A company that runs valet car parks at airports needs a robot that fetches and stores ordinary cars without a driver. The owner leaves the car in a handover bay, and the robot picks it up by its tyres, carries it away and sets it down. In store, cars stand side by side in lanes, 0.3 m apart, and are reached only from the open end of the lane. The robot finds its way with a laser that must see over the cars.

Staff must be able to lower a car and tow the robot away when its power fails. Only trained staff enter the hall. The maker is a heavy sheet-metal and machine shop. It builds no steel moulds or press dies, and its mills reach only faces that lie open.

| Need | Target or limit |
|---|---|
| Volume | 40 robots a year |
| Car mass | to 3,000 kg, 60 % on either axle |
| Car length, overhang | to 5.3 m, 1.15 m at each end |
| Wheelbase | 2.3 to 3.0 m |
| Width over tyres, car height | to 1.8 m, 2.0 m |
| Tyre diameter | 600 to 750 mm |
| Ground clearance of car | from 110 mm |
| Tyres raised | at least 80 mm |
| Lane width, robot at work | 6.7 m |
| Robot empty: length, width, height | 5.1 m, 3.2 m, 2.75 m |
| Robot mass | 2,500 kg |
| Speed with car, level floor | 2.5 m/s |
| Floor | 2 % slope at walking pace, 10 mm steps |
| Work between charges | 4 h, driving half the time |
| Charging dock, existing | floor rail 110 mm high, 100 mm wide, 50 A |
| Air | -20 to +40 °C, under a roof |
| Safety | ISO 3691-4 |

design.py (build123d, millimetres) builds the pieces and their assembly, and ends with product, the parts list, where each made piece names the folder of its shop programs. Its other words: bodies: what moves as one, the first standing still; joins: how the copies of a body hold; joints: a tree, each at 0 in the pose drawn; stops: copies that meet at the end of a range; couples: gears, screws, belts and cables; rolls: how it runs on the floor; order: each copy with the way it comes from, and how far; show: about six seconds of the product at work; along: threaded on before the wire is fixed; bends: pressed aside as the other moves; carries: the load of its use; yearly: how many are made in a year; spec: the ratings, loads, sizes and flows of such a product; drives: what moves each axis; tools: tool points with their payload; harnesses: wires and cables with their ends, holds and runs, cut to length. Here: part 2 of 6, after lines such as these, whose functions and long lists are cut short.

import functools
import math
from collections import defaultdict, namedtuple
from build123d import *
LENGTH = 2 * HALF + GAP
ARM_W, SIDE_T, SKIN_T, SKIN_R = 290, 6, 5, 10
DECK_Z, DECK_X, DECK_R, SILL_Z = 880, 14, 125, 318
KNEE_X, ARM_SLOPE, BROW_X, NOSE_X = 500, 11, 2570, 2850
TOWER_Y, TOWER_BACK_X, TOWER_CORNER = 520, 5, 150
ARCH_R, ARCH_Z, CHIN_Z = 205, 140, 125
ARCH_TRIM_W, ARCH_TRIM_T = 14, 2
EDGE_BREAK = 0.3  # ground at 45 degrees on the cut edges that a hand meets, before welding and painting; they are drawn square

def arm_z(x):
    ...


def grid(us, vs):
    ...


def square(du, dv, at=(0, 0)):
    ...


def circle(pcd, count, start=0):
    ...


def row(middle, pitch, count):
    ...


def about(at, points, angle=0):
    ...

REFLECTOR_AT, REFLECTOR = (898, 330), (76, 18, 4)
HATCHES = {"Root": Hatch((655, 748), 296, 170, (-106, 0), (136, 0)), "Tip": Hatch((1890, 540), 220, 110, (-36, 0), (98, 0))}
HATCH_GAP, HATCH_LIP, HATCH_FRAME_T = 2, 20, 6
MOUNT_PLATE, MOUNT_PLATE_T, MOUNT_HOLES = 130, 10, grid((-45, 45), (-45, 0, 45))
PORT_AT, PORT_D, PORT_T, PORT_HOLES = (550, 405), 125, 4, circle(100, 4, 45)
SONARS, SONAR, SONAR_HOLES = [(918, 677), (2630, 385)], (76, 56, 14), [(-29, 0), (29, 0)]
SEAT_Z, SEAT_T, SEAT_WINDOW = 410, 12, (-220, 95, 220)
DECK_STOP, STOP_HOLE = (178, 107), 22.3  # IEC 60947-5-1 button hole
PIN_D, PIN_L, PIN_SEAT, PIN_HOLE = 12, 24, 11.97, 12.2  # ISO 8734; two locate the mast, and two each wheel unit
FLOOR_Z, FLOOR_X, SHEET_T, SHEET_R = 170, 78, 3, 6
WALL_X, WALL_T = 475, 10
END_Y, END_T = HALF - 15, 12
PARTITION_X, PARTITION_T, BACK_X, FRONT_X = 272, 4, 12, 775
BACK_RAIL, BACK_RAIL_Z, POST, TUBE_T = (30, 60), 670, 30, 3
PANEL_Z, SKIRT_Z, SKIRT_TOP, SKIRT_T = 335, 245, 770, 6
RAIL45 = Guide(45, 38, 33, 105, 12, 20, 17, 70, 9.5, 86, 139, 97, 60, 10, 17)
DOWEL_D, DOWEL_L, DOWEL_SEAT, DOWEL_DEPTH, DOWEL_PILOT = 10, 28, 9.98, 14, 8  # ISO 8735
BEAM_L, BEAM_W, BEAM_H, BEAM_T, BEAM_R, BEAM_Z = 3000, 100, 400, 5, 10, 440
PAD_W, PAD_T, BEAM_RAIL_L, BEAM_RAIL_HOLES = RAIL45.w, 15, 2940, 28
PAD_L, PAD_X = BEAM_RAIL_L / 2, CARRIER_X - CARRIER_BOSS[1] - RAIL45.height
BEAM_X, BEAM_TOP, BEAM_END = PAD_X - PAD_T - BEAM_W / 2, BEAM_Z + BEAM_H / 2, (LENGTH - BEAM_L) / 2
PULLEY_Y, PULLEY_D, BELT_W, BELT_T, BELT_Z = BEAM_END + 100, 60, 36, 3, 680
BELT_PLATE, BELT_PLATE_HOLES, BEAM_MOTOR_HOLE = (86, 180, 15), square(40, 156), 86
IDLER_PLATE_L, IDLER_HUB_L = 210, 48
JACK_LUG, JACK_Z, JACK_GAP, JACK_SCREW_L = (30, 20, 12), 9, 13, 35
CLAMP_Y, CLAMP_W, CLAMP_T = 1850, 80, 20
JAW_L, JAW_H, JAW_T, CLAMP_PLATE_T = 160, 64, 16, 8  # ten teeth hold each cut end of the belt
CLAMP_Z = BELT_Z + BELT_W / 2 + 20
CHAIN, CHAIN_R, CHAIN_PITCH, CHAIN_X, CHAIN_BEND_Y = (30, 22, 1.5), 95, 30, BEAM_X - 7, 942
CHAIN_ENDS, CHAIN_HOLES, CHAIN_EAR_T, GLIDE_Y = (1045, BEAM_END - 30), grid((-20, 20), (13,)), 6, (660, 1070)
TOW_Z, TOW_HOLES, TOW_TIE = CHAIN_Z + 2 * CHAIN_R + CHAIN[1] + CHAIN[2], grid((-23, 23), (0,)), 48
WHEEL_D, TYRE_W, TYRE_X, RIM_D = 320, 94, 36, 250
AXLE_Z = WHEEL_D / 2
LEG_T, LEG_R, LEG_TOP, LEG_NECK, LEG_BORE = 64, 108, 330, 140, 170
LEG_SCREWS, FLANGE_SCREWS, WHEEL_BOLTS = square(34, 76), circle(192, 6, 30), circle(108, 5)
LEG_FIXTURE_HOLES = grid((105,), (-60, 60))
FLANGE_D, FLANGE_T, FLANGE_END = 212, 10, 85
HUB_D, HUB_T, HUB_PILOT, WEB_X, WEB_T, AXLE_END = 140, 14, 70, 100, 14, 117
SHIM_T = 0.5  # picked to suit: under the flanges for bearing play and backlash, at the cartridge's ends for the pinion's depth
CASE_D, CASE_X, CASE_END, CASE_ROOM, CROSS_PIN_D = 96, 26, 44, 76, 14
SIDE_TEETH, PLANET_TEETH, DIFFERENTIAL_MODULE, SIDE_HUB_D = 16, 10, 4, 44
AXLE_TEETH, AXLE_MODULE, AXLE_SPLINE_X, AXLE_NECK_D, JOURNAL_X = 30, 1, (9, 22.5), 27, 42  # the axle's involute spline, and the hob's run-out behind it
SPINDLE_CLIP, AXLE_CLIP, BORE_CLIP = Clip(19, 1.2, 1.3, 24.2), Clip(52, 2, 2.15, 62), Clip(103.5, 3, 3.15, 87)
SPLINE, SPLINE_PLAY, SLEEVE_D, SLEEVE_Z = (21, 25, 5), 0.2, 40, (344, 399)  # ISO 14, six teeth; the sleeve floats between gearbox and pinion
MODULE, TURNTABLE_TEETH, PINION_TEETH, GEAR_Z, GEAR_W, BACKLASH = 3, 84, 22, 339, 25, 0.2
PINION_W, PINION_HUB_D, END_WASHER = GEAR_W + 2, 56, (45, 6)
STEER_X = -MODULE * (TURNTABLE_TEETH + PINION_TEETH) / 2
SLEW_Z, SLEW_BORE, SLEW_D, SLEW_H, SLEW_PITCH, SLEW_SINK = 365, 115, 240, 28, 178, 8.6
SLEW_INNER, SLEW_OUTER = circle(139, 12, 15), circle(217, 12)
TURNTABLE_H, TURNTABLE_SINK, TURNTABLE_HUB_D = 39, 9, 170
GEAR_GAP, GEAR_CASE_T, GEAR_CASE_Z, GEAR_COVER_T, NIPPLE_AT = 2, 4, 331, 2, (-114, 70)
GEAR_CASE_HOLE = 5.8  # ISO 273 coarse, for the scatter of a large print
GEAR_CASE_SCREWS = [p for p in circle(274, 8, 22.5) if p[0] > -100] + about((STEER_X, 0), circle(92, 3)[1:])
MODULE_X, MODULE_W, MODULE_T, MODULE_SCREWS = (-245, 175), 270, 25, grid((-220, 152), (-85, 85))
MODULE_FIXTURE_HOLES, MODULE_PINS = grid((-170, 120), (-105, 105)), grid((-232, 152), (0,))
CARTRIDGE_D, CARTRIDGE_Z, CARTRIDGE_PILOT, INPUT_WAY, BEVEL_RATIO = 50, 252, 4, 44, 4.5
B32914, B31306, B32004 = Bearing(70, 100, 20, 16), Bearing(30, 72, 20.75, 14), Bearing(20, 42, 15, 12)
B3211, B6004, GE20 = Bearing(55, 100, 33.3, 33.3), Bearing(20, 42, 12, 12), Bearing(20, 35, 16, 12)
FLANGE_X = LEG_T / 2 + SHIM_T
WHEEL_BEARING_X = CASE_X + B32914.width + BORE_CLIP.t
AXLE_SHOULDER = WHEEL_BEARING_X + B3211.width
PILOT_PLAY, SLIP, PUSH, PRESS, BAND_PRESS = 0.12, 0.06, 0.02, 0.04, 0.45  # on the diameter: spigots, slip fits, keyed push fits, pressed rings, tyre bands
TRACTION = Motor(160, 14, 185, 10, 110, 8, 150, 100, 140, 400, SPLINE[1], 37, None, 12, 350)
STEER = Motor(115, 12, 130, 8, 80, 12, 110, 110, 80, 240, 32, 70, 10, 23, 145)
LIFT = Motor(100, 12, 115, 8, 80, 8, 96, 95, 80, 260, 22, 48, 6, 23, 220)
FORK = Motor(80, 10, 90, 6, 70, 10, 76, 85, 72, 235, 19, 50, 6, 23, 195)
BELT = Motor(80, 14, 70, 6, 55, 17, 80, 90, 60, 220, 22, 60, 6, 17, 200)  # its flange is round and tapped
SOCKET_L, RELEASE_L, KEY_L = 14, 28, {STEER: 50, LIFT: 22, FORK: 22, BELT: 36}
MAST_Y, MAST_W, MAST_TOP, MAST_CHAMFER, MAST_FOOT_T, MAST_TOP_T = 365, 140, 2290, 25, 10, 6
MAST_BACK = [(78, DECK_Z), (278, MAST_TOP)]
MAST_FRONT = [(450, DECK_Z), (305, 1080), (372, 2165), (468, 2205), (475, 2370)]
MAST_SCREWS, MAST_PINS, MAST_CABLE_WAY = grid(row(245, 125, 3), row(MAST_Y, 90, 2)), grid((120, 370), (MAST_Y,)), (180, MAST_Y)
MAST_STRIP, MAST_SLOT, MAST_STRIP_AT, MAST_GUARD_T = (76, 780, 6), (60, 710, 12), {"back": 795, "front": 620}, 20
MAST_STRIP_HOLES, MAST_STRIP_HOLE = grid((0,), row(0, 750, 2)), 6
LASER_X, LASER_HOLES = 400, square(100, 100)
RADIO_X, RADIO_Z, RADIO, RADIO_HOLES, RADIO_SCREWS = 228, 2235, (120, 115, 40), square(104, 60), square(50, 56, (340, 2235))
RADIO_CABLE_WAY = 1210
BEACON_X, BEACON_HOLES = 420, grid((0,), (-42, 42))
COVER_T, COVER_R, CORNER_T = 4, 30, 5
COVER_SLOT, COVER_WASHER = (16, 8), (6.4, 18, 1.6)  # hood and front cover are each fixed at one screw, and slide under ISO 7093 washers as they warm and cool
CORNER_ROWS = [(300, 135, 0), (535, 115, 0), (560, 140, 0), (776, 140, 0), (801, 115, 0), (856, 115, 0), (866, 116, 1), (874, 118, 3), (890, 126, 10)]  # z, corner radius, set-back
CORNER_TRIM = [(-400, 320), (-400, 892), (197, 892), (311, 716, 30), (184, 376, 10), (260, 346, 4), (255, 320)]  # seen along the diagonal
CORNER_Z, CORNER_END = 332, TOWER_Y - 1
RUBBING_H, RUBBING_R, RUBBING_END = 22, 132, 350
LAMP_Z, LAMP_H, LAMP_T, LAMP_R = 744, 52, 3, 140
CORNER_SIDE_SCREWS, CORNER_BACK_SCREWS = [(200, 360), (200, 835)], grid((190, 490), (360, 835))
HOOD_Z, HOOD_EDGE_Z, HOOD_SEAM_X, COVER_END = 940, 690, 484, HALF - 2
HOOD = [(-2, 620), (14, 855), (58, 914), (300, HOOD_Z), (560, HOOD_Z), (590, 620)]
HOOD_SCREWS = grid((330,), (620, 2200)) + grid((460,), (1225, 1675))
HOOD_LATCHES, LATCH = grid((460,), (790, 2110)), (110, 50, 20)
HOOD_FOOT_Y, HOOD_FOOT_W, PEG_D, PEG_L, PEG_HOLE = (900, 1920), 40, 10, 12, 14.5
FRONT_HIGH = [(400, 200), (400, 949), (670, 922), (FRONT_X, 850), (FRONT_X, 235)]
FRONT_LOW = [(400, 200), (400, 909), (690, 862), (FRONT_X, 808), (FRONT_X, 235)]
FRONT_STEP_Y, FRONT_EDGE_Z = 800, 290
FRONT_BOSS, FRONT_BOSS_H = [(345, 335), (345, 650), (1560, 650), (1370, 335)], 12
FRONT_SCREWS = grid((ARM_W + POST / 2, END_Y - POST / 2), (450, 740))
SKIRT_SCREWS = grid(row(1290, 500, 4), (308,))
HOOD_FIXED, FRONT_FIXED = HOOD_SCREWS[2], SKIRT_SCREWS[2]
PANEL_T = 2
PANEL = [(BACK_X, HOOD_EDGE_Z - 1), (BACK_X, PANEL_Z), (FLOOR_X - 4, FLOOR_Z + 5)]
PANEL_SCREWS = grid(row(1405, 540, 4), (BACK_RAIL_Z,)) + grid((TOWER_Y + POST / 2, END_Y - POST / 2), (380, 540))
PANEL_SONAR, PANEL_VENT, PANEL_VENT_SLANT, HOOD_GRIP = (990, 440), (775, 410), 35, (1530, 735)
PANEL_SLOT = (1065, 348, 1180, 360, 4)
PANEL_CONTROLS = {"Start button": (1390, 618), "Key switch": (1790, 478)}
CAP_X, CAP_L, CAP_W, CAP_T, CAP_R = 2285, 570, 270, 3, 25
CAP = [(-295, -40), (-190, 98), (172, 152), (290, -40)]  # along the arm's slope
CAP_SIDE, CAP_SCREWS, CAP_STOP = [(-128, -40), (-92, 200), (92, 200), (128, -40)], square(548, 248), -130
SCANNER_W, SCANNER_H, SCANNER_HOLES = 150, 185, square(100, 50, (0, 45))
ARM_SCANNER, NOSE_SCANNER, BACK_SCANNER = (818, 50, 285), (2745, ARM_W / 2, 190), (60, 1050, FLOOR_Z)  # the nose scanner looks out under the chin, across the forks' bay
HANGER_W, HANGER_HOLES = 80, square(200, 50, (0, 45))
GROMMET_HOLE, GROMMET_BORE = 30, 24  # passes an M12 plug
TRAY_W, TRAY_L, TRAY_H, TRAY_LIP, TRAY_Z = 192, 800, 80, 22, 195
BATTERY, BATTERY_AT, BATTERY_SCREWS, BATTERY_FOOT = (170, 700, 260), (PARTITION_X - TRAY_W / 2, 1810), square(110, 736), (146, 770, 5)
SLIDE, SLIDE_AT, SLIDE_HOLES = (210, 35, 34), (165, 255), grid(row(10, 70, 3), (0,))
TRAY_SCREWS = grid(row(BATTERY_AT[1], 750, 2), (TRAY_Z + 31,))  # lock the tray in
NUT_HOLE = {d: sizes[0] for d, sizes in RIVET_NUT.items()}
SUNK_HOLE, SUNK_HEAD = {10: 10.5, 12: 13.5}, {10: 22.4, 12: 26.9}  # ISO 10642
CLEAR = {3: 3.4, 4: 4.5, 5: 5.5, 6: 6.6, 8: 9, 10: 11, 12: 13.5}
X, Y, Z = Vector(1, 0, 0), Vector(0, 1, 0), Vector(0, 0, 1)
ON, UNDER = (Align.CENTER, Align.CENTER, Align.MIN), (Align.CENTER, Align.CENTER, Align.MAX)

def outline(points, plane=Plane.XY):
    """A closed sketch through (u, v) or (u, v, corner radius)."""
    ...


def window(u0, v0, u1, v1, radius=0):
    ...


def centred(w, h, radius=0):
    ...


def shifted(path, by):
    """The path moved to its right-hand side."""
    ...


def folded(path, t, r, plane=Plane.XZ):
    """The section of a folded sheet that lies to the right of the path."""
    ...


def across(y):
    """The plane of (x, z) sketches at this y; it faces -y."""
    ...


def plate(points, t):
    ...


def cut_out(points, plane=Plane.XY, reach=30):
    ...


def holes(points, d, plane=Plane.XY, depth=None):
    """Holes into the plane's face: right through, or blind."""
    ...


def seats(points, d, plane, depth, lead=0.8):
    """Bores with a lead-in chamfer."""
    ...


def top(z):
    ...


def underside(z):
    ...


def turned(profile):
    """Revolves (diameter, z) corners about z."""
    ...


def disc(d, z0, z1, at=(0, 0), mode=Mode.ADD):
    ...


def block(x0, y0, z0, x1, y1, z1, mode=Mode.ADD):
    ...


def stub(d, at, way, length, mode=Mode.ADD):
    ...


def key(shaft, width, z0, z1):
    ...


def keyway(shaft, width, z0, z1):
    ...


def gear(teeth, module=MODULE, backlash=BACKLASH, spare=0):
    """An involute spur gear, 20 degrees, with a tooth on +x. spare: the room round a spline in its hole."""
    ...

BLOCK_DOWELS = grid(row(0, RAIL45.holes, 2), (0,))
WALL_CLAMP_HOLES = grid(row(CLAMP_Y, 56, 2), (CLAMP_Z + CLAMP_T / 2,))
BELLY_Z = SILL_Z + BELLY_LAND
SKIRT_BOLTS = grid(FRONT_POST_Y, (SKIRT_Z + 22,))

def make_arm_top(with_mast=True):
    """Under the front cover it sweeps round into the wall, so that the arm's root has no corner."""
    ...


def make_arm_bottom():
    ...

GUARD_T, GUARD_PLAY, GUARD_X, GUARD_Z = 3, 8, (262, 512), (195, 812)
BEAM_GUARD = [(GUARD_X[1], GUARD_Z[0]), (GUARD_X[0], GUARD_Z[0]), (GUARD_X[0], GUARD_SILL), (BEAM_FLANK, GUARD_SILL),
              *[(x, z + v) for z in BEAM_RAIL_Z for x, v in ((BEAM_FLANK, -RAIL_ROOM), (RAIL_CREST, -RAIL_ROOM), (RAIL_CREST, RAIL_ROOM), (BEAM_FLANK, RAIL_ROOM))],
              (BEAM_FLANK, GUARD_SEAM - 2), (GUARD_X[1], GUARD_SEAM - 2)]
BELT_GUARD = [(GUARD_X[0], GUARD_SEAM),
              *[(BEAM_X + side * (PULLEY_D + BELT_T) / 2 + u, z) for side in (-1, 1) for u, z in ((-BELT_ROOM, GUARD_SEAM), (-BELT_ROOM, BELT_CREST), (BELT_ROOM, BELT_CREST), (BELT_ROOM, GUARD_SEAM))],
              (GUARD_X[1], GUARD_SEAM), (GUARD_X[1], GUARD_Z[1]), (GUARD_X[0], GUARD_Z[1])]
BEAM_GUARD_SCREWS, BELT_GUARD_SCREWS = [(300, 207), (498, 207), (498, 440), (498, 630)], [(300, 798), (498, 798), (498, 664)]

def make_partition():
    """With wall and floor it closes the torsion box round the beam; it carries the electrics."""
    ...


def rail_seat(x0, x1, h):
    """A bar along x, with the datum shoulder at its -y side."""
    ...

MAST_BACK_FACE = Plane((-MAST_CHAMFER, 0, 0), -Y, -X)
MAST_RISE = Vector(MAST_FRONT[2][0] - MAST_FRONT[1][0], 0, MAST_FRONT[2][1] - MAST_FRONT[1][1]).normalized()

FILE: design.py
MAST_SLOTS = {"back": Plane(MAST_BACK_FACE.location * Pos(0, MAST_STRIP_AT["back"])),
              "front": Plane(Vector(MAST_FRONT[1][0], 0, MAST_FRONT[1][1]) + MAST_RISE * MAST_STRIP_AT["front"], Y, Y.cross(MAST_RISE))}
BROW = Vector(MAST_FRONT[3][0] - MAST_FRONT[2][0], 0, MAST_FRONT[3][1] - MAST_FRONT[2][1]).normalized()
BEACON_PLANE = Plane(Vector(MAST_FRONT[2][0], 0, MAST_FRONT[2][1]) + BROW * (BEACON_X - MAST_FRONT[2][0]) / BROW.X, BROW, Y.cross(BROW))


def make_mast_side():
    with BuildPart() as part:
        plate(MAST_FRONT + MAST_BACK[::-1], SHEET_T)
        holes(RADIO_SCREWS, NUT_HOLE[5])
    return part.part


def mast_slot(side):
    cut_out(centred(*MAST_SLOT), MAST_SLOTS[side], 5)
    holes(MAST_STRIP_HOLES, NUT_HOLE[5], MAST_SLOTS[side], SHEET_T)


def make_mast_back():
    lap = SHEET_T / math.sqrt(2)
    w, c = MAST_W / 2 - SHEET_T + 2 * (lap + EDGE_BREAK), MAST_CHAMFER  # its corners bear on the sides, past their broken edges
    with BuildPart() as part:
        extrude(folded([(-lap, lap - w), (-c, c - w), (-c, w - c), (-lap, w - lap)], SHEET_T, SHEET_R, Plane.XY), math.dist(*MAST_BACK) - 4)
        mast_slot("back")
        holes([(0, RADIO_CABLE_WAY)], GROMMET_HOLE, MAST_BACK_FACE, SHEET_T)
    return part.part


def make_mast_front():
    path = [MAST_FRONT[-1], *MAST_FRONT[-2:0:-1], tuple(a + (b - a) * 0.012 for a, b in zip(*MAST_FRONT[:2]))]
    path[0] = (path[0][0], path[0][1] - 0.2)
    with BuildPart() as part:
        extrude(folded(path, SHEET_T, SHEET_R), MAST_W / 2 - SHEET_T, both=True)
        mast_slot("front")
        holes([(0, 0)], 40, BEACON_PLANE, SHEET_T)
        holes(BEACON_HOLES, NUT_HOLE[5], BEACON_PLANE, SHEET_T)
    return part.part


def make_mast_foot():
    with BuildPart() as part:
        plate(window(MAST_BACK[0][0] + 5, MAST_Y - MAST_W / 2 + SHEET_T, MAST_FRONT[0][0] - 20, MAST_Y + MAST_W / 2 - SHEET_T), MAST_FOOT_T)
        holes(MAST_SCREWS, 10)
        holes(MAST_PINS, PIN_SEAT)
        holes([MAST_CABLE_WAY], 60)
    return part.part


def make_mast_top():
    back, front, w, c = MAST_BACK[1][0], MAST_FRONT[-2][0], MAST_W / 2 - SHEET_T, MAST_CHAMFER - SHEET_T
    with BuildPart() as part:
        plate([(back + 1, -w), (front, -w), (front, w), (back + 1, w), (back - c, w - c - 2), (back - c, c + 2 - w)], MAST_TOP_T)
        holes(about((LASER_X, 0), LASER_HOLES), 5)
        holes([(LASER_X, 0)], 40)
    return part.part


def mast_cover(t):
    with BuildPart() as part:
        plate(centred(*MAST_STRIP[:2], 8), t)
        holes(MAST_STRIP_HOLES, MAST_STRIP_HOLE)
    return part.part


def make_mast_strip():
    return mast_cover(MAST_STRIP[2])


def make_mast_guard():
    return mast_cover(MAST_GUARD_T)


def make_radio_bracket():
    y = MAST_Y - MAST_W / 2
    with BuildPart() as part:
        extrude(folded([(385, y - SHEET_T), (RADIO_X, y - SHEET_T), (RADIO_X, y + MAST_W)], SHEET_T, SHEET_R, Plane.XY), 46, both=True)
        holes(about((0, -RADIO_Z), RADIO_SCREWS), CLEAR[5], across(y - SHEET_T), SHEET_T)
        holes(about((MAST_Y, 0), RADIO_HOLES), NUT_HOLE[5], Plane.YZ.offset(RADIO_X + SHEET_T), SHEET_T)
    return part.part


# ======== Covers

CAP_PLACE = Pos(CAP_X, ARM_W / 2, arm_z(CAP_X)) * Rot(0, ARM_SLOPE, 0)
CAP_ROOF = Vector(CAP[2][0] - CAP[1][0], 0, CAP[2][1] - CAP[1][1]).normalized()
CAP_STOP_PLANE = Plane(Vector(CAP[1][0], 0, CAP[1][1]) + CAP_ROOF * (CAP_STOP - CAP[1][0]) / CAP_ROOF.X, CAP_ROOF, CAP_ROOF.cross(Y))
HOOD_FLANK = Vector(HOOD[1][0] - HOOD[0][0], 0, HOOD[1][1] - HOOD[0][1]).normalized()
GRIP_PLANE = Plane(Vector(HOOD[0][0], HOOD_GRIP[0], HOOD[0][1]) + HOOD_FLANK * (HOOD_GRIP[1] - HOOD[0][1]), HOOD_FLANK, HOOD_FLANK.cross(Y))
GRIP_HOLES = [(0, -70), (0, 70)]
LAMP_PLACE = Pos(LAMP_R, LAMP_R - CORNER_T, LAMP_Z) * Rot(0, 0, 225)
LAMP_NECK = 16
CORNER_VIEW = Plane((0, 0, 0), X - Y, -X - Y)


def corner_body(inset):
    """The corner cover's outer face, or the face this far inside it."""
    sections = []
    for z, radius, back in CORNER_ROWS:
        x, y = back + inset, inset - CORNER_T
        sections.append(outline([(x, y, radius - inset), (600, y), (x, 600)], top(z - 0.07 * inset * min(back, 4))))
    with BuildPart() as part:
        loft(sections, ruled=True)
    return part.part


def make_corner_cover():
    with BuildPart() as part:
        add(corner_body(0))
        add(corner_body(CORNER_T), mode=Mode.SUBTRACT)
        extrude(outline(CORNER_TRIM, CORNER_VIEW), TOWER_Y, both=True, mode=Mode.INTERSECT)
        extrude(outline([(-20, -20), (CORNER_END + 20, -20), (-20, CORNER_END + 20)], top(CORNER_Z)), DECK_Z - CORNER_Z, mode=Mode.INTERSECT)
        holes([(0, 0)], LAMP_NECK + 0.5, Plane(LAMP_PLACE * Plane.YZ.offset(LAMP_R + 1).location), CORNER_T + 2)
        holes(CORNER_SIDE_SCREWS, 6.6, across(-CORNER_T), CORNER_T)
        holes(CORNER_BACK_SCREWS, 6.6, Plane.YZ.offset(CORNER_T), CORNER_T)
    return part.part


def make_rubbing_strip():
    """Under the corner cover's edge, as it is laid round the corner."""
    with BuildPart() as part:
        extrude(folded([(RUBBING_END, -CORNER_T), (0, -CORNER_T), (0, CORNER_END)], CORNER_T, RUBBING_R - CORNER_T, Plane.XY), RUBBING_H / 2, both=True)
    return part.part


def make_arch_trim():
    """A channel over the edge of a wheel arch."""
    w = SIDE_T / 2 + ARCH_TRIM_T
    with BuildPart() as part:
        turned(window(2 * (ARCH_R - ARCH_TRIM_T), -w, 2 * (ARCH_R + ARCH_TRIM_W), w, 1.5))
        disc(3 * ARCH_R, -SIDE_T / 2, SIDE_T / 2, mode=Mode.SUBTRACT)
        turned(window(2 * (ARCH_R - ARCH_TRIM_T), -SIDE_T / 2, 2 * ARCH_R, SIDE_T / 2))
        split(bisect_by=across(CHIN_Z - ARCH_Z), keep=Keep.BOTTOM)
    return part.part


def cushion(section, plan, radius, inset, planes=(Plane.XZ, Plane.YZ)):
    """The body that has both clockwise outlines, with all its edges rounded; or the body this far inside it."""
    cores = [outline(shifted([path[-1], *path, path[0]], radius)[1:-1], plane) for path, plane in zip((section, plan), planes)]
    with BuildPart() as part:
        extrude(cores[0], LENGTH, both=True)
        extrude(cores[1], LENGTH, both=True, mode=Mode.INTERSECT)
        offset(amount=radius - inset, kind=Kind.ARC)
    return part.part


HOOD_TILT = 27  # both long edges lie in the plane on which the hood is formed
HOOD_TRIM = Pos(HOOD_SEAM_X, COVER_END, HOOD_Z - COVER_T) * Rot(0, -HOOD_TILT, 0)


def cover_holes(points, fixed, plane):
    """A round hole at the fixed screw, and slots along y at the others."""
    holes([fixed], COVER_SLOT[1], plane, COVER_T)
    with BuildSketch(plane) as slots:
        with Locations(*[p for p in points if p != fixed]):
            SlotOverall(*COVER_SLOT, rotation=plane.x_dir.get_angle(Y))
    extrude(slots.sketch, -COVER_T, mode=Mode.SUBTRACT)


def hood_body(inset):
    return cushion(HOOD, [(TOWER_Y - 50, 0), (TOWER_Y - 14, 1000), (COVER_END + 18, 1000), (COVER_END + 54, 0)], COVER_R, inset)


def make_hood():
    with BuildPart() as part:
        add(hood_body(0))
        add(hood_body(COVER_T), mode=Mode.SUBTRACT)
        with Locations(HOOD_TRIM):
            Box(600, COVER_END - TOWER_Y - 1, 300, align=(Align.MAX, Align.MAX, Align.MIN), mode=Mode.INTERSECT)
        cover_holes(HOOD_SCREWS + HOOD_LATCHES, HOOD_FIXED, top(HOOD_Z))
        holes(GRIP_HOLES, CLEAR[5], GRIP_PLANE, COVER_T)
    return part.part


def front_body(inset):
    end, face = COVER_END + 20, FRONT_X + FRONT_BOSS_H
    with BuildPart() as part:
        add(cushion(FRONT_LOW, [(ARM_W - 40, 0), (ARM_W - 40, 1000), (FRONT_STEP_Y + 300, 1000), (FRONT_STEP_Y + 300, 0)], COVER_R, inset))
        add(cushion(FRONT_HIGH, [(FRONT_STEP_Y - 200, 0), (FRONT_STEP_Y - 200, 700), (FRONT_STEP_Y + 160, 1000), (end, 1000), (end, 0)], COVER_R, inset))
        add(cushion([(600, 0), (600, 1000), (face, 1000), (face, 0)], FRONT_BOSS, COVER_R, inset))
    return part.part


def make_front_cover():
    with BuildPart() as part:
        add(front_body(0))
        add(front_body(COVER_T), mode=Mode.SUBTRACT)
        block(HOOD_SEAM_X + 4, ARM_W + 3, FRONT_EDGE_Z, 900, COVER_END, 1000, Mode.INTERSECT)
        cover_holes(FRONT_SCREWS + SKIRT_SCREWS, FRONT_FIXED, Plane.YZ.offset(FRONT_X))
    return part.part


def cap_body(inset):
    return cushion(CAP, CAP_SIDE, CAP_R, inset)


def make_tip_cap():
    with BuildPart() as part:
        add(cap_body(0))
        split(bisect_by=Plane.XY)
        Box(CAP_L, CAP_W, CAP_T, align=ON)
        add(cap_body(CAP_T), mode=Mode.SUBTRACT)
        holes(CAP_SCREWS, 6.6)
        holes([(0, 0)], STOP_HOLE, CAP_STOP_PLANE, CAP_T + 1)
    return part.part


def make_hood_seal():
    """A foam baffle that keeps dirt out of the gap between deck and hood; it is not watertight."""
    inside = shifted(HOOD, COVER_T)
    with BuildPart() as part:
        plate([(40, DECK_Z), (*inside[2], COVER_R - COVER_T), (*inside[3], COVER_R - COVER_T), (HOOD_SEAM_X, inside[3][1]), (HOOD_SEAM_X, DECK_Z)], 10)
    return part.part


def make_hood_foot():
    """Bonded into the hood; it stands on the back rail, and its peg locates the hood."""
    rail, inside = BACK_RAIL_Z + BACK_RAIL[1] / 2, shifted(HOOD, COVER_T)[0]
    low, high = ((inside[0] + (z - inside[1]) * HOOD_FLANK.X / HOOD_FLANK.Z, z) for z in (rail, rail + 50))
    with BuildPart() as part:
        extrude(outline([low, (38, rail), (38, rail + 10), (high[0] + 4, high[1]), high], Plane.XZ), HOOD_FOOT_W / 2, both=True)
        stub(PEG_D, (BACK_X + BACK_RAIL[0] / 2, 0, rail), -Z, PEG_L)
        chamfer(part.edges().sort_by(Axis.Z)[0], 3)
    return part.part


def make_back_panel():
    face = Plane.YZ.offset(BACK_X)
    with BuildPart() as part:
        extrude(folded(PANEL, PANEL_T, 3, across(TOWER_Y + 1)), TOWER_Y + 1 - END_Y - END_T)
        holes(PANEL_SCREWS, 6, face, PANEL_T)
        holes([PANEL_SONAR], 22, face, PANEL_T)
        holes(PANEL_CONTROLS.values(), STOP_HOLE, face, PANEL_T)
        holes(about(PANEL_SONAR, SONAR_HOLES), CLEAR[5], face, PANEL_T)
        for v in row(0, 12, 3):
            cut_out([(*p, 3) for p in about(PANEL_VENT, window(-85, v - 4, 85, v + 4), PANEL_VENT_SLANT)], face, 4)
        cut_out(window(*PANEL_SLOT), face, 4)
    return part.part


def make_beam_guard():
    """Closes the end window beside and under the beam."""
    with BuildPart() as part:
        plate(BEAM_GUARD, GUARD_T)
        holes(BEAM_GUARD_SCREWS, CLEAR[5])
    return part.part


def make_belt_guard():
    """Closes the end window above the beam; its tongues hang beside and between the belt's two runs."""
    with BuildPart() as part:
        plate(BELT_GUARD, GUARD_T)
        holes(BELT_GUARD_SCREWS, CLEAR[5])
    return part.part


def make_skirt():
    y0, y1 = ARM_W + 1, END_Y - 1
    with BuildPart() as part:
        plate(window(y0, SKIRT_Z, y1, SKIRT_TOP, 4), SKIRT_T)
        cut_out(window(y0 + 36, SKIRT_Z + 82, y1 - 36, SKIRT_TOP - 40, 20))
        holes(FRONT_SCREWS + SKIRT_BOLTS, 7)
        holes(SKIRT_SCREWS, 6)
    return part.part


def hatch_lid(hatch):
    with BuildPart() as part:
        plate(centred(hatch.w - 2 * HATCH_GAP, hatch.h - 2 * HATCH_GAP, 6), SIDE_T)
        holes([hatch.lock], CLEAR[6])
        holes([hatch.screw], 6)
    return part.part


def make_root_hatch():
    return hatch_lid(HATCHES["Root"])


def make_tip_hatch():
    return hatch_lid(HATCHES["Tip"])


def make_mount_plate():
    with BuildPart() as part:
        plate(centred(MOUNT_PLATE, MOUNT_PLATE, 16), MOUNT_PLATE_T)
        holes(MOUNT_HOLES, 7)
        holes(grid((0,), (-24, 24)), 16)
    return part.part


def make_reflector():
    with BuildPart() as part:
        extrude(outline(centred(*REFLECTOR[:2], 3)), REFLECTOR[2])
        chamfer(part.edges().group_by(Axis.Z)[-1], 1)
    return part.part


def make_port_cover():
    with BuildPart() as part:
        Cylinder(PORT_D / 2, PORT_T)
        holes(PORT_HOLES, CLEAR[6])
    return part.part


def make_scanner_hanger():
    """A top-hat bracket; the scanner hangs under its crown."""
    rise = BELLY_Z - ARM_SCANNER[2]
    with BuildPart() as part:
        path = [(-112, rise), (-72, rise), (-72, SHEET_T), (72, SHEET_T), (72, rise), (112, rise)]
        extrude(folded(path, SHEET_T, SHEET_R, across(45)), HANGER_W / 2, both=True)
        holes(SCANNER_HOLES, CLEAR[6])
        holes(HANGER_HOLES, CLEAR[5])
    return part.part


def make_battery_tray():
    """A pan with open corners; the slides carry its ends."""
    w, length, relief = TRAY_W / 2 - SHEET_T, TRAY_L / 2 - SHEET_T, SHEET_T
    with BuildPart() as part:
        extrude(folded([(-w, TRAY_LIP), (-w, SHEET_T), (w, SHEET_T), (w, 2 * TRAY_LIP)], SHEET_T, SHEET_T), length - relief, both=True)
        extrude(folded([(-length, TRAY_H), (-length, SHEET_T), (length, SHEET_T), (length, TRAY_H)], SHEET_T, SHEET_T, Plane.YZ), w - relief, both=True)
        with Locations(*square(TRAY_W, TRAY_L)):
            Box(6 * relief, 6 * relief, TRAY_H, align=ON, mode=Mode.SUBTRACT)
        holes(BATTERY_SCREWS, NUT_HOLE[8])
        holes(about((SLIDE_AT[0] - BATTERY_AT[0], SLIDE_AT[1] - TRAY_Z), SLIDE_HOLES), CLEAR[6], Plane.XZ)
        holes(about((-BATTERY_AT[1], -TRAY_Z), TRAY_SCREWS), 8, Plane.YZ.offset(TRAY_W / 2), SHEET_T)
    return part.part


def other_hand(piece):
    with BuildPart() as part:
        add(piece)
        mirror(about=Plane.XZ, mode=Mode.REPLACE)
    return part.part


def make_arm_top_mirrored():
    return other_hand(make_arm_top(with_mast=False))


def make_arm_bottom_mirrored():
    return other_hand(make_arm_bottom())


def make_partition_mirrored():
    return other_hand(make_partition())


def make_corner_cover_mirrored():
    return other_hand(make_corner_cover())


def make_hood_mirrored():
    return other_hand(make_hood())


def make_front_cover_mirrored():
    return other_hand(make_front_cover())


def make_back_panel_mirrored():
    return other_hand(make_back_panel())


# ======== Wheel unit


def motor_screws(motor, at=(0, 0)):
    return about(at, circle(motor.pcd, 4, 45))


def make_module_plate():
    """Its top face is z = 0."""
    below, recess = underside(-MODULE_T), SLEW_Z + SLEW_H - SEAT_Z + MODULE_T
    with BuildPart() as part:
        extrude(outline(window(MODULE_X[0], -MODULE_W / 2, MODULE_X[1], MODULE_W / 2, 55)), -MODULE_T)
        seats([(0, 0)], TRACTION.pilot, Plane.XY, MODULE_T)
        seats([(STEER_X, 0)], STEER.pilot, Plane.XY, STEER.pilot_l + 0.5)
        holes([(STEER_X, 0)], PINION_HUB_D + 2)
        seats([(0, 0)], SLEW_D + PILOT_PLAY, below, recess, 0.5)
        holes([(0, 0)], 200, below, recess + 2)
        holes(SLEW_OUTER, 8)
        holes(motor_screws(TRACTION), TRACTION.screw)
        holes(motor_screws(STEER, (STEER_X, 0)), STEER.screw, Plane.XY, 15)
        holes(GEAR_CASE_SCREWS, 5, below, 13)
        holes([NIPPLE_AT], 6)
        holes(MODULE_SCREWS, CLEAR[12])
        holes(MODULE_PINS, PIN_SEAT)
        holes(MODULE_FIXTURE_HOLES, CLEAR[8])
    return part.part


def gear_tip(teeth):
    return MODULE * (teeth + 2)


TEETH_Z, SLEW_SPIGOT = GEAR_Z - LEG_TOP, SLEW_BORE - PILOT_PLAY
TURNTABLE = [(INPUT_WAY, CARTRIDGE_PILOT), (CARTRIDGE_D, CARTRIDGE_PILOT), (CARTRIDGE_D, 0.5), (CARTRIDGE_D + 1, 0), (TURNTABLE_HUB_D - 2, 0), (TURNTABLE_HUB_D, 1), (TURNTABLE_HUB_D, TEETH_Z),
             (gear_tip(TURNTABLE_TEETH), TEETH_Z), (gear_tip(TURNTABLE_TEETH), TEETH_Z + GEAR_W), (160, TEETH_Z + GEAR_W), (160, SLEW_Z - LEG_TOP), (SLEW_SPIGOT, SLEW_Z - LEG_TOP),
             (SLEW_SPIGOT, TURNTABLE_H - 1), (SLEW_SPIGOT - 2, TURNTABLE_H), (INPUT_WAY, TURNTABLE_H)]
PINION_H, PINION_BORE = SEAT_Z - STEER.pilot_l - GEAR_Z - 2, STEER.shaft
PINION = [(PINION_BORE, 0.5), (PINION_BORE + 1, 0), (gear_tip(PINION_TEETH), 0), (gear_tip(PINION_TEETH), PINION_W), (PINION_HUB_D, PINION_W), (PINION_HUB_D, PINION_H), (PINION_BORE + 1, PINION_H), (PINION_BORE, PINION_H - 0.5)]
SPIGOT_D, FLANGE_BORE, FLANGE_H, FLANGE_LIP = LEG_BORE - PILOT_PLAY, B3211.d - PRESS, FLANGE_END - FLANGE_X, AXLE_SHOULDER - FLANGE_X
BEARING_FLANGE = [(FLANGE_BORE, -3), (FLANGE_BORE + 2, -4), (SPIGOT_D - 2, -4), (SPIGOT_D, -3), (SPIGOT_D, 0), (FLANGE_D, 0), (FLANGE_D, FLANGE_T), (140, FLANGE_T), (124, FLANGE_T + 8), (124, FLANGE_H - 2), (120, FLANGE_H),
                  (91, FLANGE_H), (90, FLANGE_H - 0.5), (90, FLANGE_LIP), (FLANGE_BORE, FLANGE_LIP)]
FLANGE_GROOVE = (FLANGE_BORE, BORE_CLIP.groove, WHEEL_BEARING_X - FLANGE_X - BORE_CLIP.slot, WHEEL_BEARING_X - FLANGE_X)  # from diameter, to diameter, from z, to z
JOURNAL_D, HUB_SEAT, AXLE_TIP_D = B3211.bore + PRESS / 2, HUB_PILOT - PILOT_PLAY, AXLE_MODULE * (AXLE_TEETH + 2)
AXLE = [(0, JOURNAL_X), (JOURNAL_D - 2, JOURNAL_X), (JOURNAL_D, JOURNAL_X + 1), (JOURNAL_D, AXLE_SHOULDER), (65, AXLE_SHOULDER), (72, WEB_X - HUB_T), (HUB_D, WEB_X - HUB_T), (HUB_D, WEB_X),
        (HUB_SEAT, WEB_X), (HUB_SEAT, AXLE_END - 1), (HUB_SEAT - 2, AXLE_END), (0, AXLE_END)]
DRIVE_AXLE = [(0, AXLE_SPLINE_X[0]), (AXLE_TIP_D - 2, AXLE_SPLINE_X[0]), (AXLE_TIP_D, AXLE_SPLINE_X[0] + 1), (AXLE_TIP_D, JOURNAL_X), *AXLE[1:]]
AXLE_GROOVE, AXLE_NECK = (JOURNAL_D, AXLE_CLIP.groove, WHEEL_BEARING_X - AXLE_CLIP.slot, WHEEL_BEARING_X), (AXLE_TIP_D, AXLE_NECK_D, AXLE_SPLINE_X[1], JOURNAL_X - 2)
RIM_WEB, BAND_SEAT = WEB_X - TYRE_X, RIM_D + BAND_PRESS
RIM = [(HUB_PILOT, RIM_WEB + 1), (HUB_PILOT + 2, RIM_WEB), (206, RIM_WEB), (222, RIM_WEB - 8), (226, 0), (RIM_D - 2, 0), (BAND_SEAT, 2), (BAND_SEAT, TYRE_W - 2), (RIM_D - 2, TYRE_W), (230, TYRE_W),
       (214, RIM_WEB + WEB_T + 6), (190, RIM_WEB + WEB_T), (HUB_PILOT, RIM_WEB + WEB_T)]


def make_turntable():
    with BuildPart() as part:
        turned([(min(d, SLEW_D), z) for d, z in TURNTABLE])
        holes(SLEW_INNER, CLEAR[8])
        holes(SLEW_INNER, 15, underside(0), TURNTABLE_SINK)
        holes(LEG_SCREWS, CLEAR[12])
        extrude(top(TEETH_Z) * Face(gear(TURNTABLE_TEETH).outer_wire(), [Wire.make_circle(SLEW_D / 2 - 5)]), GEAR_W, dir=Z)
    return part.part


def make_steering_pinion():
    with BuildPart() as part:
        extrude(gear(PINION_TEETH), PINION_W, dir=Z)
        disc(PINION_HUB_D, PINION_W, PINION_H)
        for face in (top(PINION_H), underside(0)):
            seats([(0, 0)], PINION_BORE, face, PINION_H, 0.5)
        keyway(STEER.shaft, STEER.key, 0, PINION_H)
    return part.part

def make_wheel_leg():
    """The axle lies along z, and +x is up."""
    crown = Plane((LEG_TOP - AXLE_Z, 0, 0), Z, X)
    shoulder = LEG_R * math.tan(math.radians(35))
    with BuildPart() as part:
        plate([(-LEG_R, -LEG_R, LEG_R - 1), (shoulder, -LEG_R, 100), (crown.origin.X, -LEG_NECK / 2), (crown.origin.X, LEG_NECK / 2), (shoulder, LEG_R, 100), (-LEG_R, LEG_R, LEG_R - 1)], LEG_T)
        for face in (top(LEG_T / 2), underside(-LEG_T / 2)):
            seats([(0, 0)], LEG_BORE, face, LEG_T)
            holes(FLANGE_SCREWS, 8, face, 22)
        holes(LEG_FIXTURE_HOLES, CLEAR[8])
        holes([(0, 0)], INPUT_WAY, crown, 100)
        seats([(0, 0)], CARTRIDGE_D, crown, LEG_TOP - CARTRIDGE_Z)
        holes(LEG_SCREWS, 12, crown, 30)
    return part.part


def groove(d, floor, z0, z1):
    revolve(outline(window(d / 2, z0, floor / 2, z1), Plane.XZ), Axis.Z, mode=Mode.SUBTRACT)


def make_bearing_flange():
    with BuildPart() as part:
        turned(BEARING_FLANGE)
        groove(*FLANGE_GROOVE)
        holes(FLANGE_SCREWS, CLEAR[8])
    return part.part


def make_axle():
    """Hub and journal are one piece; each wheel has its own, so that a twin rolls round its steering axis and doesn't scrub."""
    with BuildPart() as part:
        turned(AXLE)
        groove(*AXLE_GROOVE)
        holes(WHEEL_BOLTS, 12)
    return part.part


def make_drive_axle():
    """The same, with a spline for the differential."""
    z0, z1 = AXLE_SPLINE_X
    with BuildPart() as part:
        turned(DRIVE_AXLE)
        groove(*AXLE_GROOVE)
        groove(*AXLE_NECK)
        extrude(top(z0) * Face(Wire.make_circle(AXLE_TIP_D), [gear(AXLE_TEETH, AXLE_MODULE, SLIP).outer_wire()]), z1 - z0, dir=Z, mode=Mode.SUBTRACT)
        holes(WHEEL_BOLTS, 12)
    return part.part


def gear_room(spare):
    """The outline round turntable and pinion, this far from their tips."""
    large, small = (gear_tip(teeth) / 2 + spare for teeth in (TURNTABLE_TEETH, PINION_TEETH))
    lean = math.acos((large - small) / STEER_X)
    a, b = ([(x + r * math.cos(lean), side * r * math.sin(lean)) for side in (1, -1)] for x, r in ((0, large), (STEER_X, small)))
    with BuildSketch() as sketch:
        with BuildLine():
            ThreePointArc(a[1], (large, 0), a[0])
            Line(a[0], b[0])
            ThreePointArc(b[0], (STEER_X - small, 0), b[1])
            Line(b[1], a[1])
        make_face()
    return sketch.sketch


def gear_case_plan():
    wall = gear_room(GEAR_GAP + GEAR_CASE_T)
    with BuildSketch() as sketch:
        add(wall)
        with Locations(*GEAR_CASE_SCREWS):
            Circle(7)
    return sketch.sketch


def make_gear_case():
    """With the module plate, the cover and the V-ring it shuts the steering gears and their grease in."""
    h = SEAT_Z - MODULE_T - GEAR_CASE_Z
    with BuildPart() as part:
        extrude(gear_case_plan(), h, dir=Z)
        extrude(gear_room(GEAR_GAP), h, dir=Z, mode=Mode.SUBTRACT)
        holes(GEAR_CASE_SCREWS, GEAR_CASE_HOLE)
    return part.part


def make_gear_cover():
    with BuildPart() as part:
        extrude(gear_case_plan(), GEAR_COVER_T, dir=-Z)
        holes([(0, 0)], TURNTABLE_HUB_D + 3)
        holes(GEAR_CASE_SCREWS, CLEAR[5])
    return part.part


def make_v_ring():
    """Stretched onto the turntable's hub, it turns with it; its lip presses on z = 0."""
    d, h, stretch = TURNTABLE_HUB_D, GEAR_Z - GEAR_CASE_Z, 1  # it is bought a tenth smaller than the hub; it is drawn nearly as the hub stretches it
    with BuildPart() as part:
        turned([(d - stretch, h), (d + 13, h), (d + 13, 3.5), (d + 5, 3.5), (d + 13, 0.6), (d + 12, -0.3), (d - stretch, 3)])
    return part.part


def make_grease_nipple():
    with BuildPart() as part:
        turned([(0, -5.5), (6, -5.5), (6, 3), (4.5, 6), (6.5, 8), (4, 10), (0, 10)])
        with BuildSketch():
            RegularPolygon(3.5, 6, major_radius=False)
        extrude(amount=3)
    return part.part


def make_rim():
    with BuildPart() as part:
        turned(RIM)
        holes(WHEEL_BOLTS, CLEAR[12])
    return part.part


def ring(bore, d, z0, z1):
    with BuildPart() as part:
        turned(window(bore, z0, d, z1))
    return part.part


def make_tyre():
    bore = BAND_SEAT - 2 * PRESS  # the band is bought with a bore of RIM_D; it is drawn nearly as the rim stretches it
    with BuildPart() as part:
        turned([(bore, 0), (RIM_D + 12, 0), (WHEEL_D, 4, 12), (WHEEL_D, TYRE_W - 4, 12), (RIM_D + 12, TYRE_W), (bore, TYRE_W)])
    return part.part


def make_wheel_bearing_outer():
    """With its balls and seals."""
    with BuildPart() as part:
        turned([(68.1, 1), (87, 1), (87, 0), (B3211.d, 0, 1.5), (B3211.d, B3211.width, 1.5), (87, B3211.width), (87, B3211.width - 1), (68.1, B3211.width - 1)])
    return part.part


def make_wheel_bearing_inner():
    with BuildPart() as part:
        turned([(B3211.bore, 0, 1.5), (68, 0), (68, B3211.width), (B3211.bore, B3211.width, 1.5)])
    return part.part


def make_flange_shim():
    with BuildPart() as part:
        turned(window(LEG_BORE + 0.5, 0, FLANGE_D, SHIM_T))
        holes(FLANGE_SCREWS, CLEAR[8])
    return part.part


def make_cartridge_shim():
    return ring(42, CARTRIDGE_D - 0.2, 0, SHIM_T)


def make_pin(d, length):
    with BuildPart() as part:
        disc(d, -length, 0)
        chamfer(part.edges().filter_by(GeomType.CIRCLE), 1)
    return part.part


def make_pinion_washer():
    d, t = END_WASHER
    with BuildPart() as part:
        disc(d, 0, t)
        with Locations((0, 0, t)):
            CounterSinkHole(CLEAR[10] / 2, SUNK_HEAD[10] / 2, counter_sink_angle=90)
    return part.part


def make_leg_plug():
    with BuildPart() as part:
        disc(CARTRIDGE_D, -6, CARTRIDGE_PILOT)
        disc(CARTRIDGE_D + 0.9, -5, -1)  # sealing bead
        disc(CARTRIDGE_D - 5, -6, CARTRIDGE_PILOT - 2, mode=Mode.SUBTRACT)
    return part.part


def taper_race(b):
    """The cup's bore at its back and at its front."""
    return b.d - 0.3 * (b.d - b.bore), b.d - 0.1 * (b.d - b.bore)


def make_cup(b):
    back, front = taper_race(b)
    with BuildPart() as part:
        turned([(back, 0), (b.d - 2, 0), (b.d, 1), (b.d, b.cup), (front, b.cup)])
    return part.part


def make_cone(b):
    back, front = taper_race(b)
    with BuildPart() as part:
        turned([(b.bore, 1), (back, 1), (front - 0.1, b.cup), ((b.bore + back) / 2, b.width), (b.bore + 2, b.width), (b.bore, b.width - 1)])
    return part.part


def make_slewing_outer_ring():
    with BuildPart() as part:
        turned(window(SLEW_PITCH + 0.1, 0, SLEW_D, SLEW_H))
        holes(SLEW_OUTER, CLEAR[8])
        holes(SLEW_OUTER, 14, underside(0), SLEW_SINK)
    return part.part


def make_slewing_inner_ring():
    with BuildPart() as part:
        turned(window(SLEW_BORE, 0, SLEW_PITCH, SLEW_H))
        holes(SLEW_INNER, 8)
    return part.part


def make_crown_wheel():
    """With the differential's case and cross pin."""
    # All the bevel gears are drawn to their pitch cones
    hub = [(CASE_D, CASE_X), (B32914.bore + PRESS / 2, CASE_X), (B32914.bore + PRESS / 2, CASE_END - 1), (B32914.bore - 2, CASE_END), (58, CASE_END), (58, JOURNAL_X - 2), (SIDE_HUB_D, JOURNAL_X - 2)]
    crown = [(CASE_D, 14), (108, 14), (110, 55 / BEVEL_RATIO + 0.3), (160, 80 / BEVEL_RATIO + 0.3), (160, CASE_X)]
    with BuildPart() as part:
        turned([*[(d, -z) for d, z in hub[::-1]], *crown, *hub[1:]])
        Sphere(CASE_ROOM / 2, mode=Mode.SUBTRACT)
        stub(CROSS_PIN_D, X * (2 - CASE_D / 2), X, CASE_D - 4)
    return part.part


def differential_gear(teeth, mate):
    """A pitch cone with its apex at the origin, and a back that bears in the case."""
    d, z, toe = DIFFERENTIAL_MODULE * teeth - 0.6, DIFFERENTIAL_MODULE * mate / 2, 0.65
    turned([(0, toe * z), (toe * d, toe * z), (2 * d, 2 * z), (0, 2 * z)])
    Sphere((CASE_ROOM - SLIP) / 2, mode=Mode.INTERSECT)


def make_side_gear():
    with BuildPart() as part:
        differential_gear(SIDE_TEETH, PLANET_TEETH)
        disc(SIDE_HUB_D - 4, AXLE_SPLINE_X[0], CASE_X)
        disc(SIDE_HUB_D - SLIP, CASE_X, JOURNAL_X - 3)
        extrude(gear(AXLE_TEETH, AXLE_MODULE, 0, 0.25), JOURNAL_X, dir=Z, mode=Mode.SUBTRACT)
    return part.part


def make_planet_gear():
    with BuildPart() as part:
        differential_gear(PLANET_TEETH, SIDE_TEETH)
        holes([(0, 0)], CROSS_PIN_D + SLIP)
    return part.part


def splines(z0, z1, play=0, mode=Mode.ADD):
    root, tip, width = (size + play for size in SPLINE)
    with BuildSketch() as section:
        with PolarLocations(0, 3):
            Rectangle(tip + 2, width)
        Circle(tip / 2, mode=Mode.INTERSECT)
        Circle(root / 2)
    extrude(top(z0) * section.sketch, z1 - z0, mode=mode)


def make_bevel_pinion():
    """With the inner rings of its cartridge."""
    with BuildPart() as part:
        turned([(0, AXLE_Z + 55), (110 / BEVEL_RATIO, AXLE_Z + 55), (160 / BEVEL_RATIO, AXLE_Z + 80), (36, AXLE_Z + 82), (36, SLEEVE_Z[0]), (0, SLEEVE_Z[0])])
        splines(SLEEVE_Z[0], SLEEVE_Z[0] + 26)
    return part.part


def make_pinion_cartridge():
    """A slip fit in the leg; the turntable clamps it between its shims."""
    return ring(36.1, CARTRIDGE_D - SLIP, CARTRIDGE_Z + SHIM_T, LEG_TOP + CARTRIDGE_PILOT - SHIM_T)


def make_spline_sleeve():
    with BuildPart() as part:
        disc(SLEEVE_D, *SLEEVE_Z)
        splines(*SLEEVE_Z, SPLINE_PLAY, Mode.SUBTRACT)
        for face in (top(SLEEVE_Z[1]), underside(SLEEVE_Z[0])):
            seats([(0, 0)], SPLINE[1] + 1, face, 2)
    return part.part


# ======== Gearmotors and couplings
# Without power, with hoods, corner covers and tip caps off: the lifts' levers let the car sink against their shorted windings, the steerings are released and cranked round,
# and with the traction levers latched open the robot is towed by the ears under its towers


def motor_socket(m):
    """The mouth of the motor's socket and the way its plug comes out; the fork motors' is angled."""
    if m is FORK:
        return Vector(m.size / 2 + 26, 0, m.socket_z - 25), -Z
    if m is BELT:
        return Vector(m.size / 2 - 12, 0, m.length + SOCKET_L), Z
    return Vector(m.size / 2 + SOCKET_L, 0, m.socket_z), X


TRACTION_POWER = Vector(TRACTION.size / 2 + 20, 50, 255)


def make_gearmotor(m):
    with BuildPart() as part:
        extrude(outline(centred(m.size, m.size, m.size * 0.42), top(m.gear_l)), m.length - m.gear_l)
        chamfer(part.edges().group_by(Axis.Z)[-1], 3)
        if m is BELT:
            disc(m.flange, 0, m.flange_t)
        else:
            extrude(outline(centred(m.flange, m.flange, 5)), m.flange_t)
        disc(m.gear_d, m.flange_t, m.gear_l)
        disc(m.pilot, -m.pilot_l, 0)
        mouth, out = motor_socket(m)
        if m is FORK:
            block(m.size / 2 - 5, -13, mouth.Z + SOCKET_L, mouth.X + 13, 13, mouth.Z + 40)
        stub(m.socket_d, mouth, -out, SOCKET_L + 5)
        if m is TRACTION:
            x, y, z = TRACTION_POWER
            block(10, -y - 6, z - 30, x - 18, y + 6, z + 30)  # terminal box with a left and a right entry; one is capped
            for side in (-y, y):
                stub(40, (x, side, z), -X, 15)
                stub(12, (x, side, z), -X, 20)
        if m in (TRACTION, STEER, LIFT):
            knob = Vector(-m.size / 2 - RELEASE_L, 0, m.length - 20)  # of the brake's release lever
            stub(8, knob, X, RELEASE_L + 5)
            with Locations(knob):
                Sphere(7)
        if m in (STEER, LIFT):
            with BuildSketch(top(m.length)):
                RegularPolygon(4, 6, major_radius=False)  # a crank turns the rotor here
            extrude(amount=-12, mode=Mode.SUBTRACT)
        disc(m.shaft + 20.1, -m.pilot_l, 30, mode=Mode.SUBTRACT)
        disc(m.shaft + 26.1, 19.95, 30, mode=Mode.SUBTRACT)
        holes(motor_screws(m), m.screw if m is BELT else CLEAR[m.screw], top(m.flange_t), m.flange_t)
    return part.part


def make_output(m):
    """The gearbox's output: a keyed shaft, or a splined one on the traction motor."""
    with BuildPart() as part:
        disc(m.shaft + 20, -m.pilot_l, 20)
        disc(m.shaft + 26, 20, 29.95)
        disc(m.shaft + 8, -m.pilot_l - 2, -m.pilot_l)
        if m.key:
            disc(m.shaft - PUSH if m is STEER else m.shaft, -m.shaft_l, -m.pilot_l)
            chamfer(part.edges().sort_by(Axis.Z)[0], 0.5)
            key(m.shaft, m.key, 2 - m.shaft_l, 2 + KEY_L[m] - m.shaft_l)
        else:
            splines(-m.shaft_l, -m.pilot_l)
        if m is STEER:
            holes([(0, 0)], 10, underside(-m.shaft_l), 28)
    return part.part


def make_coupling(d, length, spindle, spindle_key, motor):
    """Two keyed clamp hubs and their spider."""
    with BuildPart() as part:
        turned([(spindle, 0), (d, 0), (d, length / 2 - 2), (d - 3, length / 2), (d, length / 2 + 2), (d, length), (motor.shaft, length), (motor.shaft, length / 2 + 1), (spindle - 1, length / 2), (spindle, length / 2 - 1)])
        keyway(spindle, spindle_key, 0, length / 2)
        keyway(motor.shaft, motor.key, length / 2, length)
    return part.part


def make_lock_nut(thread, d, h):
    with BuildPart() as part:
        turned([(thread, 0), (d - 6, 0), (d, 1.5), (d, h), (thread, h)])
        with PolarLocations(d / 2, 4):
            Box(4, 4, 3 * h, mode=Mode.SUBTRACT)
    return part.part


# ======== Beam and belt drive


def make_beam():
    """Along z from its middle; +x faces the walls, +y is up."""
    lid = Plane((0, BEAM_H / 2, 0), X, Y)
    ends = row(0, LENGTH - 2 * PULLEY_Y, 2)
    with BuildPart() as part:
        extrude(outline(centred(BEAM_W, BEAM_H, BEAM_R)), BEAM_L / 2, both=True)
        extrude(outline(centred(BEAM_W - 2 * BEAM_T, BEAM_H - 2 * BEAM_T, BEAM_R - BEAM_T)), BEAM_L / 2, both=True, mode=Mode.SUBTRACT)
        for end in ends:
            holes([(0, end)], BEAM_MOTOR_HOLE, lid, BEAM_T + 2)
            holes(about((0, end), BELT_PLATE_HOLES), NUT_HOLE[8], lid, BEAM_T)
    return part.part


def make_rail_pad():
    """Two lie end to end under each rail."""
    with BuildPart() as part:
        rail_seat(-PAD_L / 2, PAD_L / 2, PAD_T)
        holes(grid(row(0, RAIL45.pitch, BEAM_RAIL_HOLES // 2), (0,)), 12)
    return part.part


def make_jack_lug():
    """Its screw pushes the idler plate, and so tensions the belt."""
    w, h, t = JACK_LUG
    with BuildPart() as part:
        block(-w / 2, -JACK_Z, -t / 2, w / 2, h - JACK_Z, t / 2)
        holes([(0, 0)], 8)
    return part.part


def make_stop_pad():
    with BuildPart() as part:
        Box(PAD_W, PAD_W, PAD_T, align=ON)
        holes([(0, 0)], 10)
    return part.part


def make_chain_lug():
    """Welded into the beam's mouth, above the chain that it tows."""
    inside = BEAM_X - BEAM_W / 2 + BEAM_T - CHAIN_X
    with BuildPart() as part:
        plate([(inside, -12), (32, -12, 3), (32, TOW_TIE + 12, 3), (inside + 12, TOW_TIE + 12, 8), (inside + 12, 210), (inside, 210)], SIDE_T)
        holes(TOW_HOLES, 6)
        holes(grid((-12, 12), (TOW_TIE,)), 8)
    return part.part


def make_chain_bracket():
    """Straddles the chain's moving end; its top face is z = 0."""
    w, h, t = CHAIN
    with BuildPart() as part:
        block(-30, -12, -6, 30, 12, 0)
        block(-w / 2 - 2, -12, -h - t, w / 2 + 2, 12, 0)
        block(-w / 2 - 0.05, -12, -h - t, w / 2 + 0.05, 12, 0.05 - t, Mode.SUBTRACT)
        holes(TOW_HOLES, 5)
    return part.part


CHAIN_SOLE = -CHAIN_R - CHAIN[1] / 2


def make_energy_chain():
    """Two side bands with their cross bars and the fixed end bracket, about the centre of the bend."""
    (w, h, t), (low, high) = CHAIN, (y - CHAIN_BEND_Y for y in CHAIN_ENDS)

    def band(half):
        r0, r1 = CHAIN_R - half, CHAIN_R + half
        return outline([(low, -r1), (-r1, -r1, r1 - 0.5), (-r1, r1, r1 - 0.5), (high, r1), (high, r0), (-r0, r0, r0 - 0.5), (-r0, -r0, r0 - 0.5), (low, -r0)], Plane.YZ)

    with BuildPart() as part:
        extrude(band(h / 2), w / 2, both=True)
        extrude(band(h / 2 - t), w / 2 - t, both=True, mode=Mode.SUBTRACT)
        straights = [Pos(0, y, z) for end, z in ((low, -CHAIN_R), (high, CHAIN_R)) for y in range(CHAIN_PITCH, int(end) - 10, CHAIN_PITCH)]
        with Locations(*straights, *[Rot(18 * k, 0, 0) * Pos(0, 0, CHAIN_R) for k in range(11)]):
            Box(w - 2 * t, CHAIN_PITCH / 2, h + 4, mode=Mode.SUBTRACT)
        ears = CHAIN_SOLE + CHAIN_EAR_T
        block(-27, low, CHAIN_SOLE, 27, low + 24, ears)
        block(t - w / 2, low, CHAIN_SOLE + t, w / 2 - t, low + 24, ears, Mode.SUBTRACT)
        holes(about((0, low), CHAIN_HOLES), 5, top(ears), CHAIN_EAR_T)
    return part.part


def make_belt_motor_plate():
    with BuildPart() as part:
        extrude(outline(centred(*BELT_PLATE[:2], 8)), BELT_PLATE[2])
        seats([(0, 0)], BELT.pilot, underside(0), BELT_PLATE[2])
        holes(motor_screws(BELT), CLEAR[BELT.screw])
        holes(BELT_PLATE_HOLES, CLEAR[8])
    return part.part


def make_idler_plate():
    """Its slots tension the belt."""
    with BuildPart() as part:
        extrude(outline(centred(BELT_PLATE[0], IDLER_PLATE_L, 8)), BELT_PLATE[2])
        with BuildSketch():
            with Locations(*BELT_PLATE_HOLES):
                SlotOverall(21, 11, rotation=90)
        extrude(amount=BELT_PLATE[2], mode=Mode.SUBTRACT)
        holes([(0, 0)], 12)
    return part.part


PULLEY_Z = BELT_Z - BELT_W / 2 - 3


def pulley(bore):
    h = BELT_W + 6
    turned([(bore, 0), (PULLEY_D + 6, 0), (PULLEY_D + 6, 2), (PULLEY_D, 2), (PULLEY_D, h - 2), (PULLEY_D + 6, h - 2), (PULLEY_D + 6, h), (bore, h)])


def make_drive_pulley():
    with BuildPart() as part:
        pulley(BELT.shaft)
        keyway(BELT.shaft, BELT.key, 0, BELT_W + 6)
    return part.part


def make_idler_pulley():
    with BuildPart() as part:
        pulley(28.1)
    return part.part


def make_idler_hub():
    return ring(12.5, 28, 0, IDLER_HUB_L)


def make_belt():
    span = LENGTH - 2 * PULLEY_Y
    with BuildPart() as part:
        with BuildSketch():
            SlotCenterToCenter(span, PULLEY_D + 2 * BELT_T, rotation=90)
            SlotCenterToCenter(span, PULLEY_D, rotation=90, mode=Mode.SUBTRACT)
        extrude(amount=BELT_W / 2, both=True)
    return part.part


JAW_X, JAW_DROP = -(BELT_T + JAW_T) / 2, CLAMP_Z - BELT_Z
JAW_SCREWS, CLAMP_SCREWS = grid((0,), (-30, 30)), grid(row(0, 40, 4), row(-JAW_DROP, 50, 2))


def run_x(side):
    return BEAM_X + side * (PULLEY_D + BELT_T) / 2


def make_belt_clamp():
    """The toothed jaw, inside the belt's loop; its top face is z = 0, and the belt's middle x = 0."""
    with BuildPart() as part:
        with Locations((JAW_X, 0)):
            Box(JAW_T, JAW_L, JAW_DROP + JAW_H / 2, align=UNDER)
        holes(about((JAW_X, 0), JAW_SCREWS), 8, Plane.XY, 18)
        holes(CLAMP_SCREWS, 6, Plane.YZ)
    return part.part


def make_clamp_plate():
    with BuildPart() as part:
        with Locations(((BELT_T + CLAMP_PLATE_T) / 2, 0, -JAW_DROP)):
            Box(CLAMP_PLATE_T, JAW_L, JAW_H)
        holes(CLAMP_SCREWS, CLEAR[6], Plane.YZ)
    return part.part


def clamp_arm(side):
    reach = WALL_X - run_x(side) - side * JAW_X
    with BuildPart() as part:
        extrude(outline(window(-reach - 16, -CLAMP_W / 2, 0, CLAMP_W / 2, 3)), CLAMP_T)
        holes(about((-reach, 0), JAW_SCREWS), CLEAR[8])
        holes(about((-CLAMP_Y, -CLAMP_Z), WALL_CLAMP_HOLES), 8, Plane.YZ, 22)
    return part.part


def make_short_clamp_arm():
    return clamp_arm(1)


def make_long_clamp_arm():
    return clamp_arm(-1)


def rail_section(g, play=0):
    w, waist = g.w / 2 + play, g.waist / 2 + play
    side = [(w, 0), (w, 0.25 * g.h), (waist, 0.4 * g.h), (waist, 0.55 * g.h), (w, 0.7 * g.h), (w, 0.9 * g.h), (w - 3, g.h + play)]
    return outline(side + [(-u, v) for u, v in side[::-1]], Plane.YZ)


def make_rail(g, length, count):
    places = grid(row(0, g.pitch, count), (0,))
    with BuildPart() as part:
        extrude(rail_section(g), length / 2, both=True)
        holes(places, CLEAR[g.screw])
        holes(places, g.head, top(g.h), g.sink)
    return part.part


def make_block(g):
    with BuildPart() as part:
        block(-g.steel_l / 2, -g.block_w / 2, g.gap, g.steel_l / 2, g.block_w / 2, g.height)
        block(-g.block_l / 2, 1 - g.block_w / 2, g.gap, g.block_l / 2, g.block_w / 2 - 1, g.height - 3)
        extrude(rail_section(g, 0.05), g.block_l, both=True, mode=Mode.SUBTRACT)
        holes(square(g.holes, g.holes), g.thread, top(g.height), g.deep)
        if g is RAIL45:
            holes(BLOCK_DOWELS, DOWEL_SEAT, top(g.height), g.deep)  # its soft pilot holes, drawn as they are once reamed
    return part.part
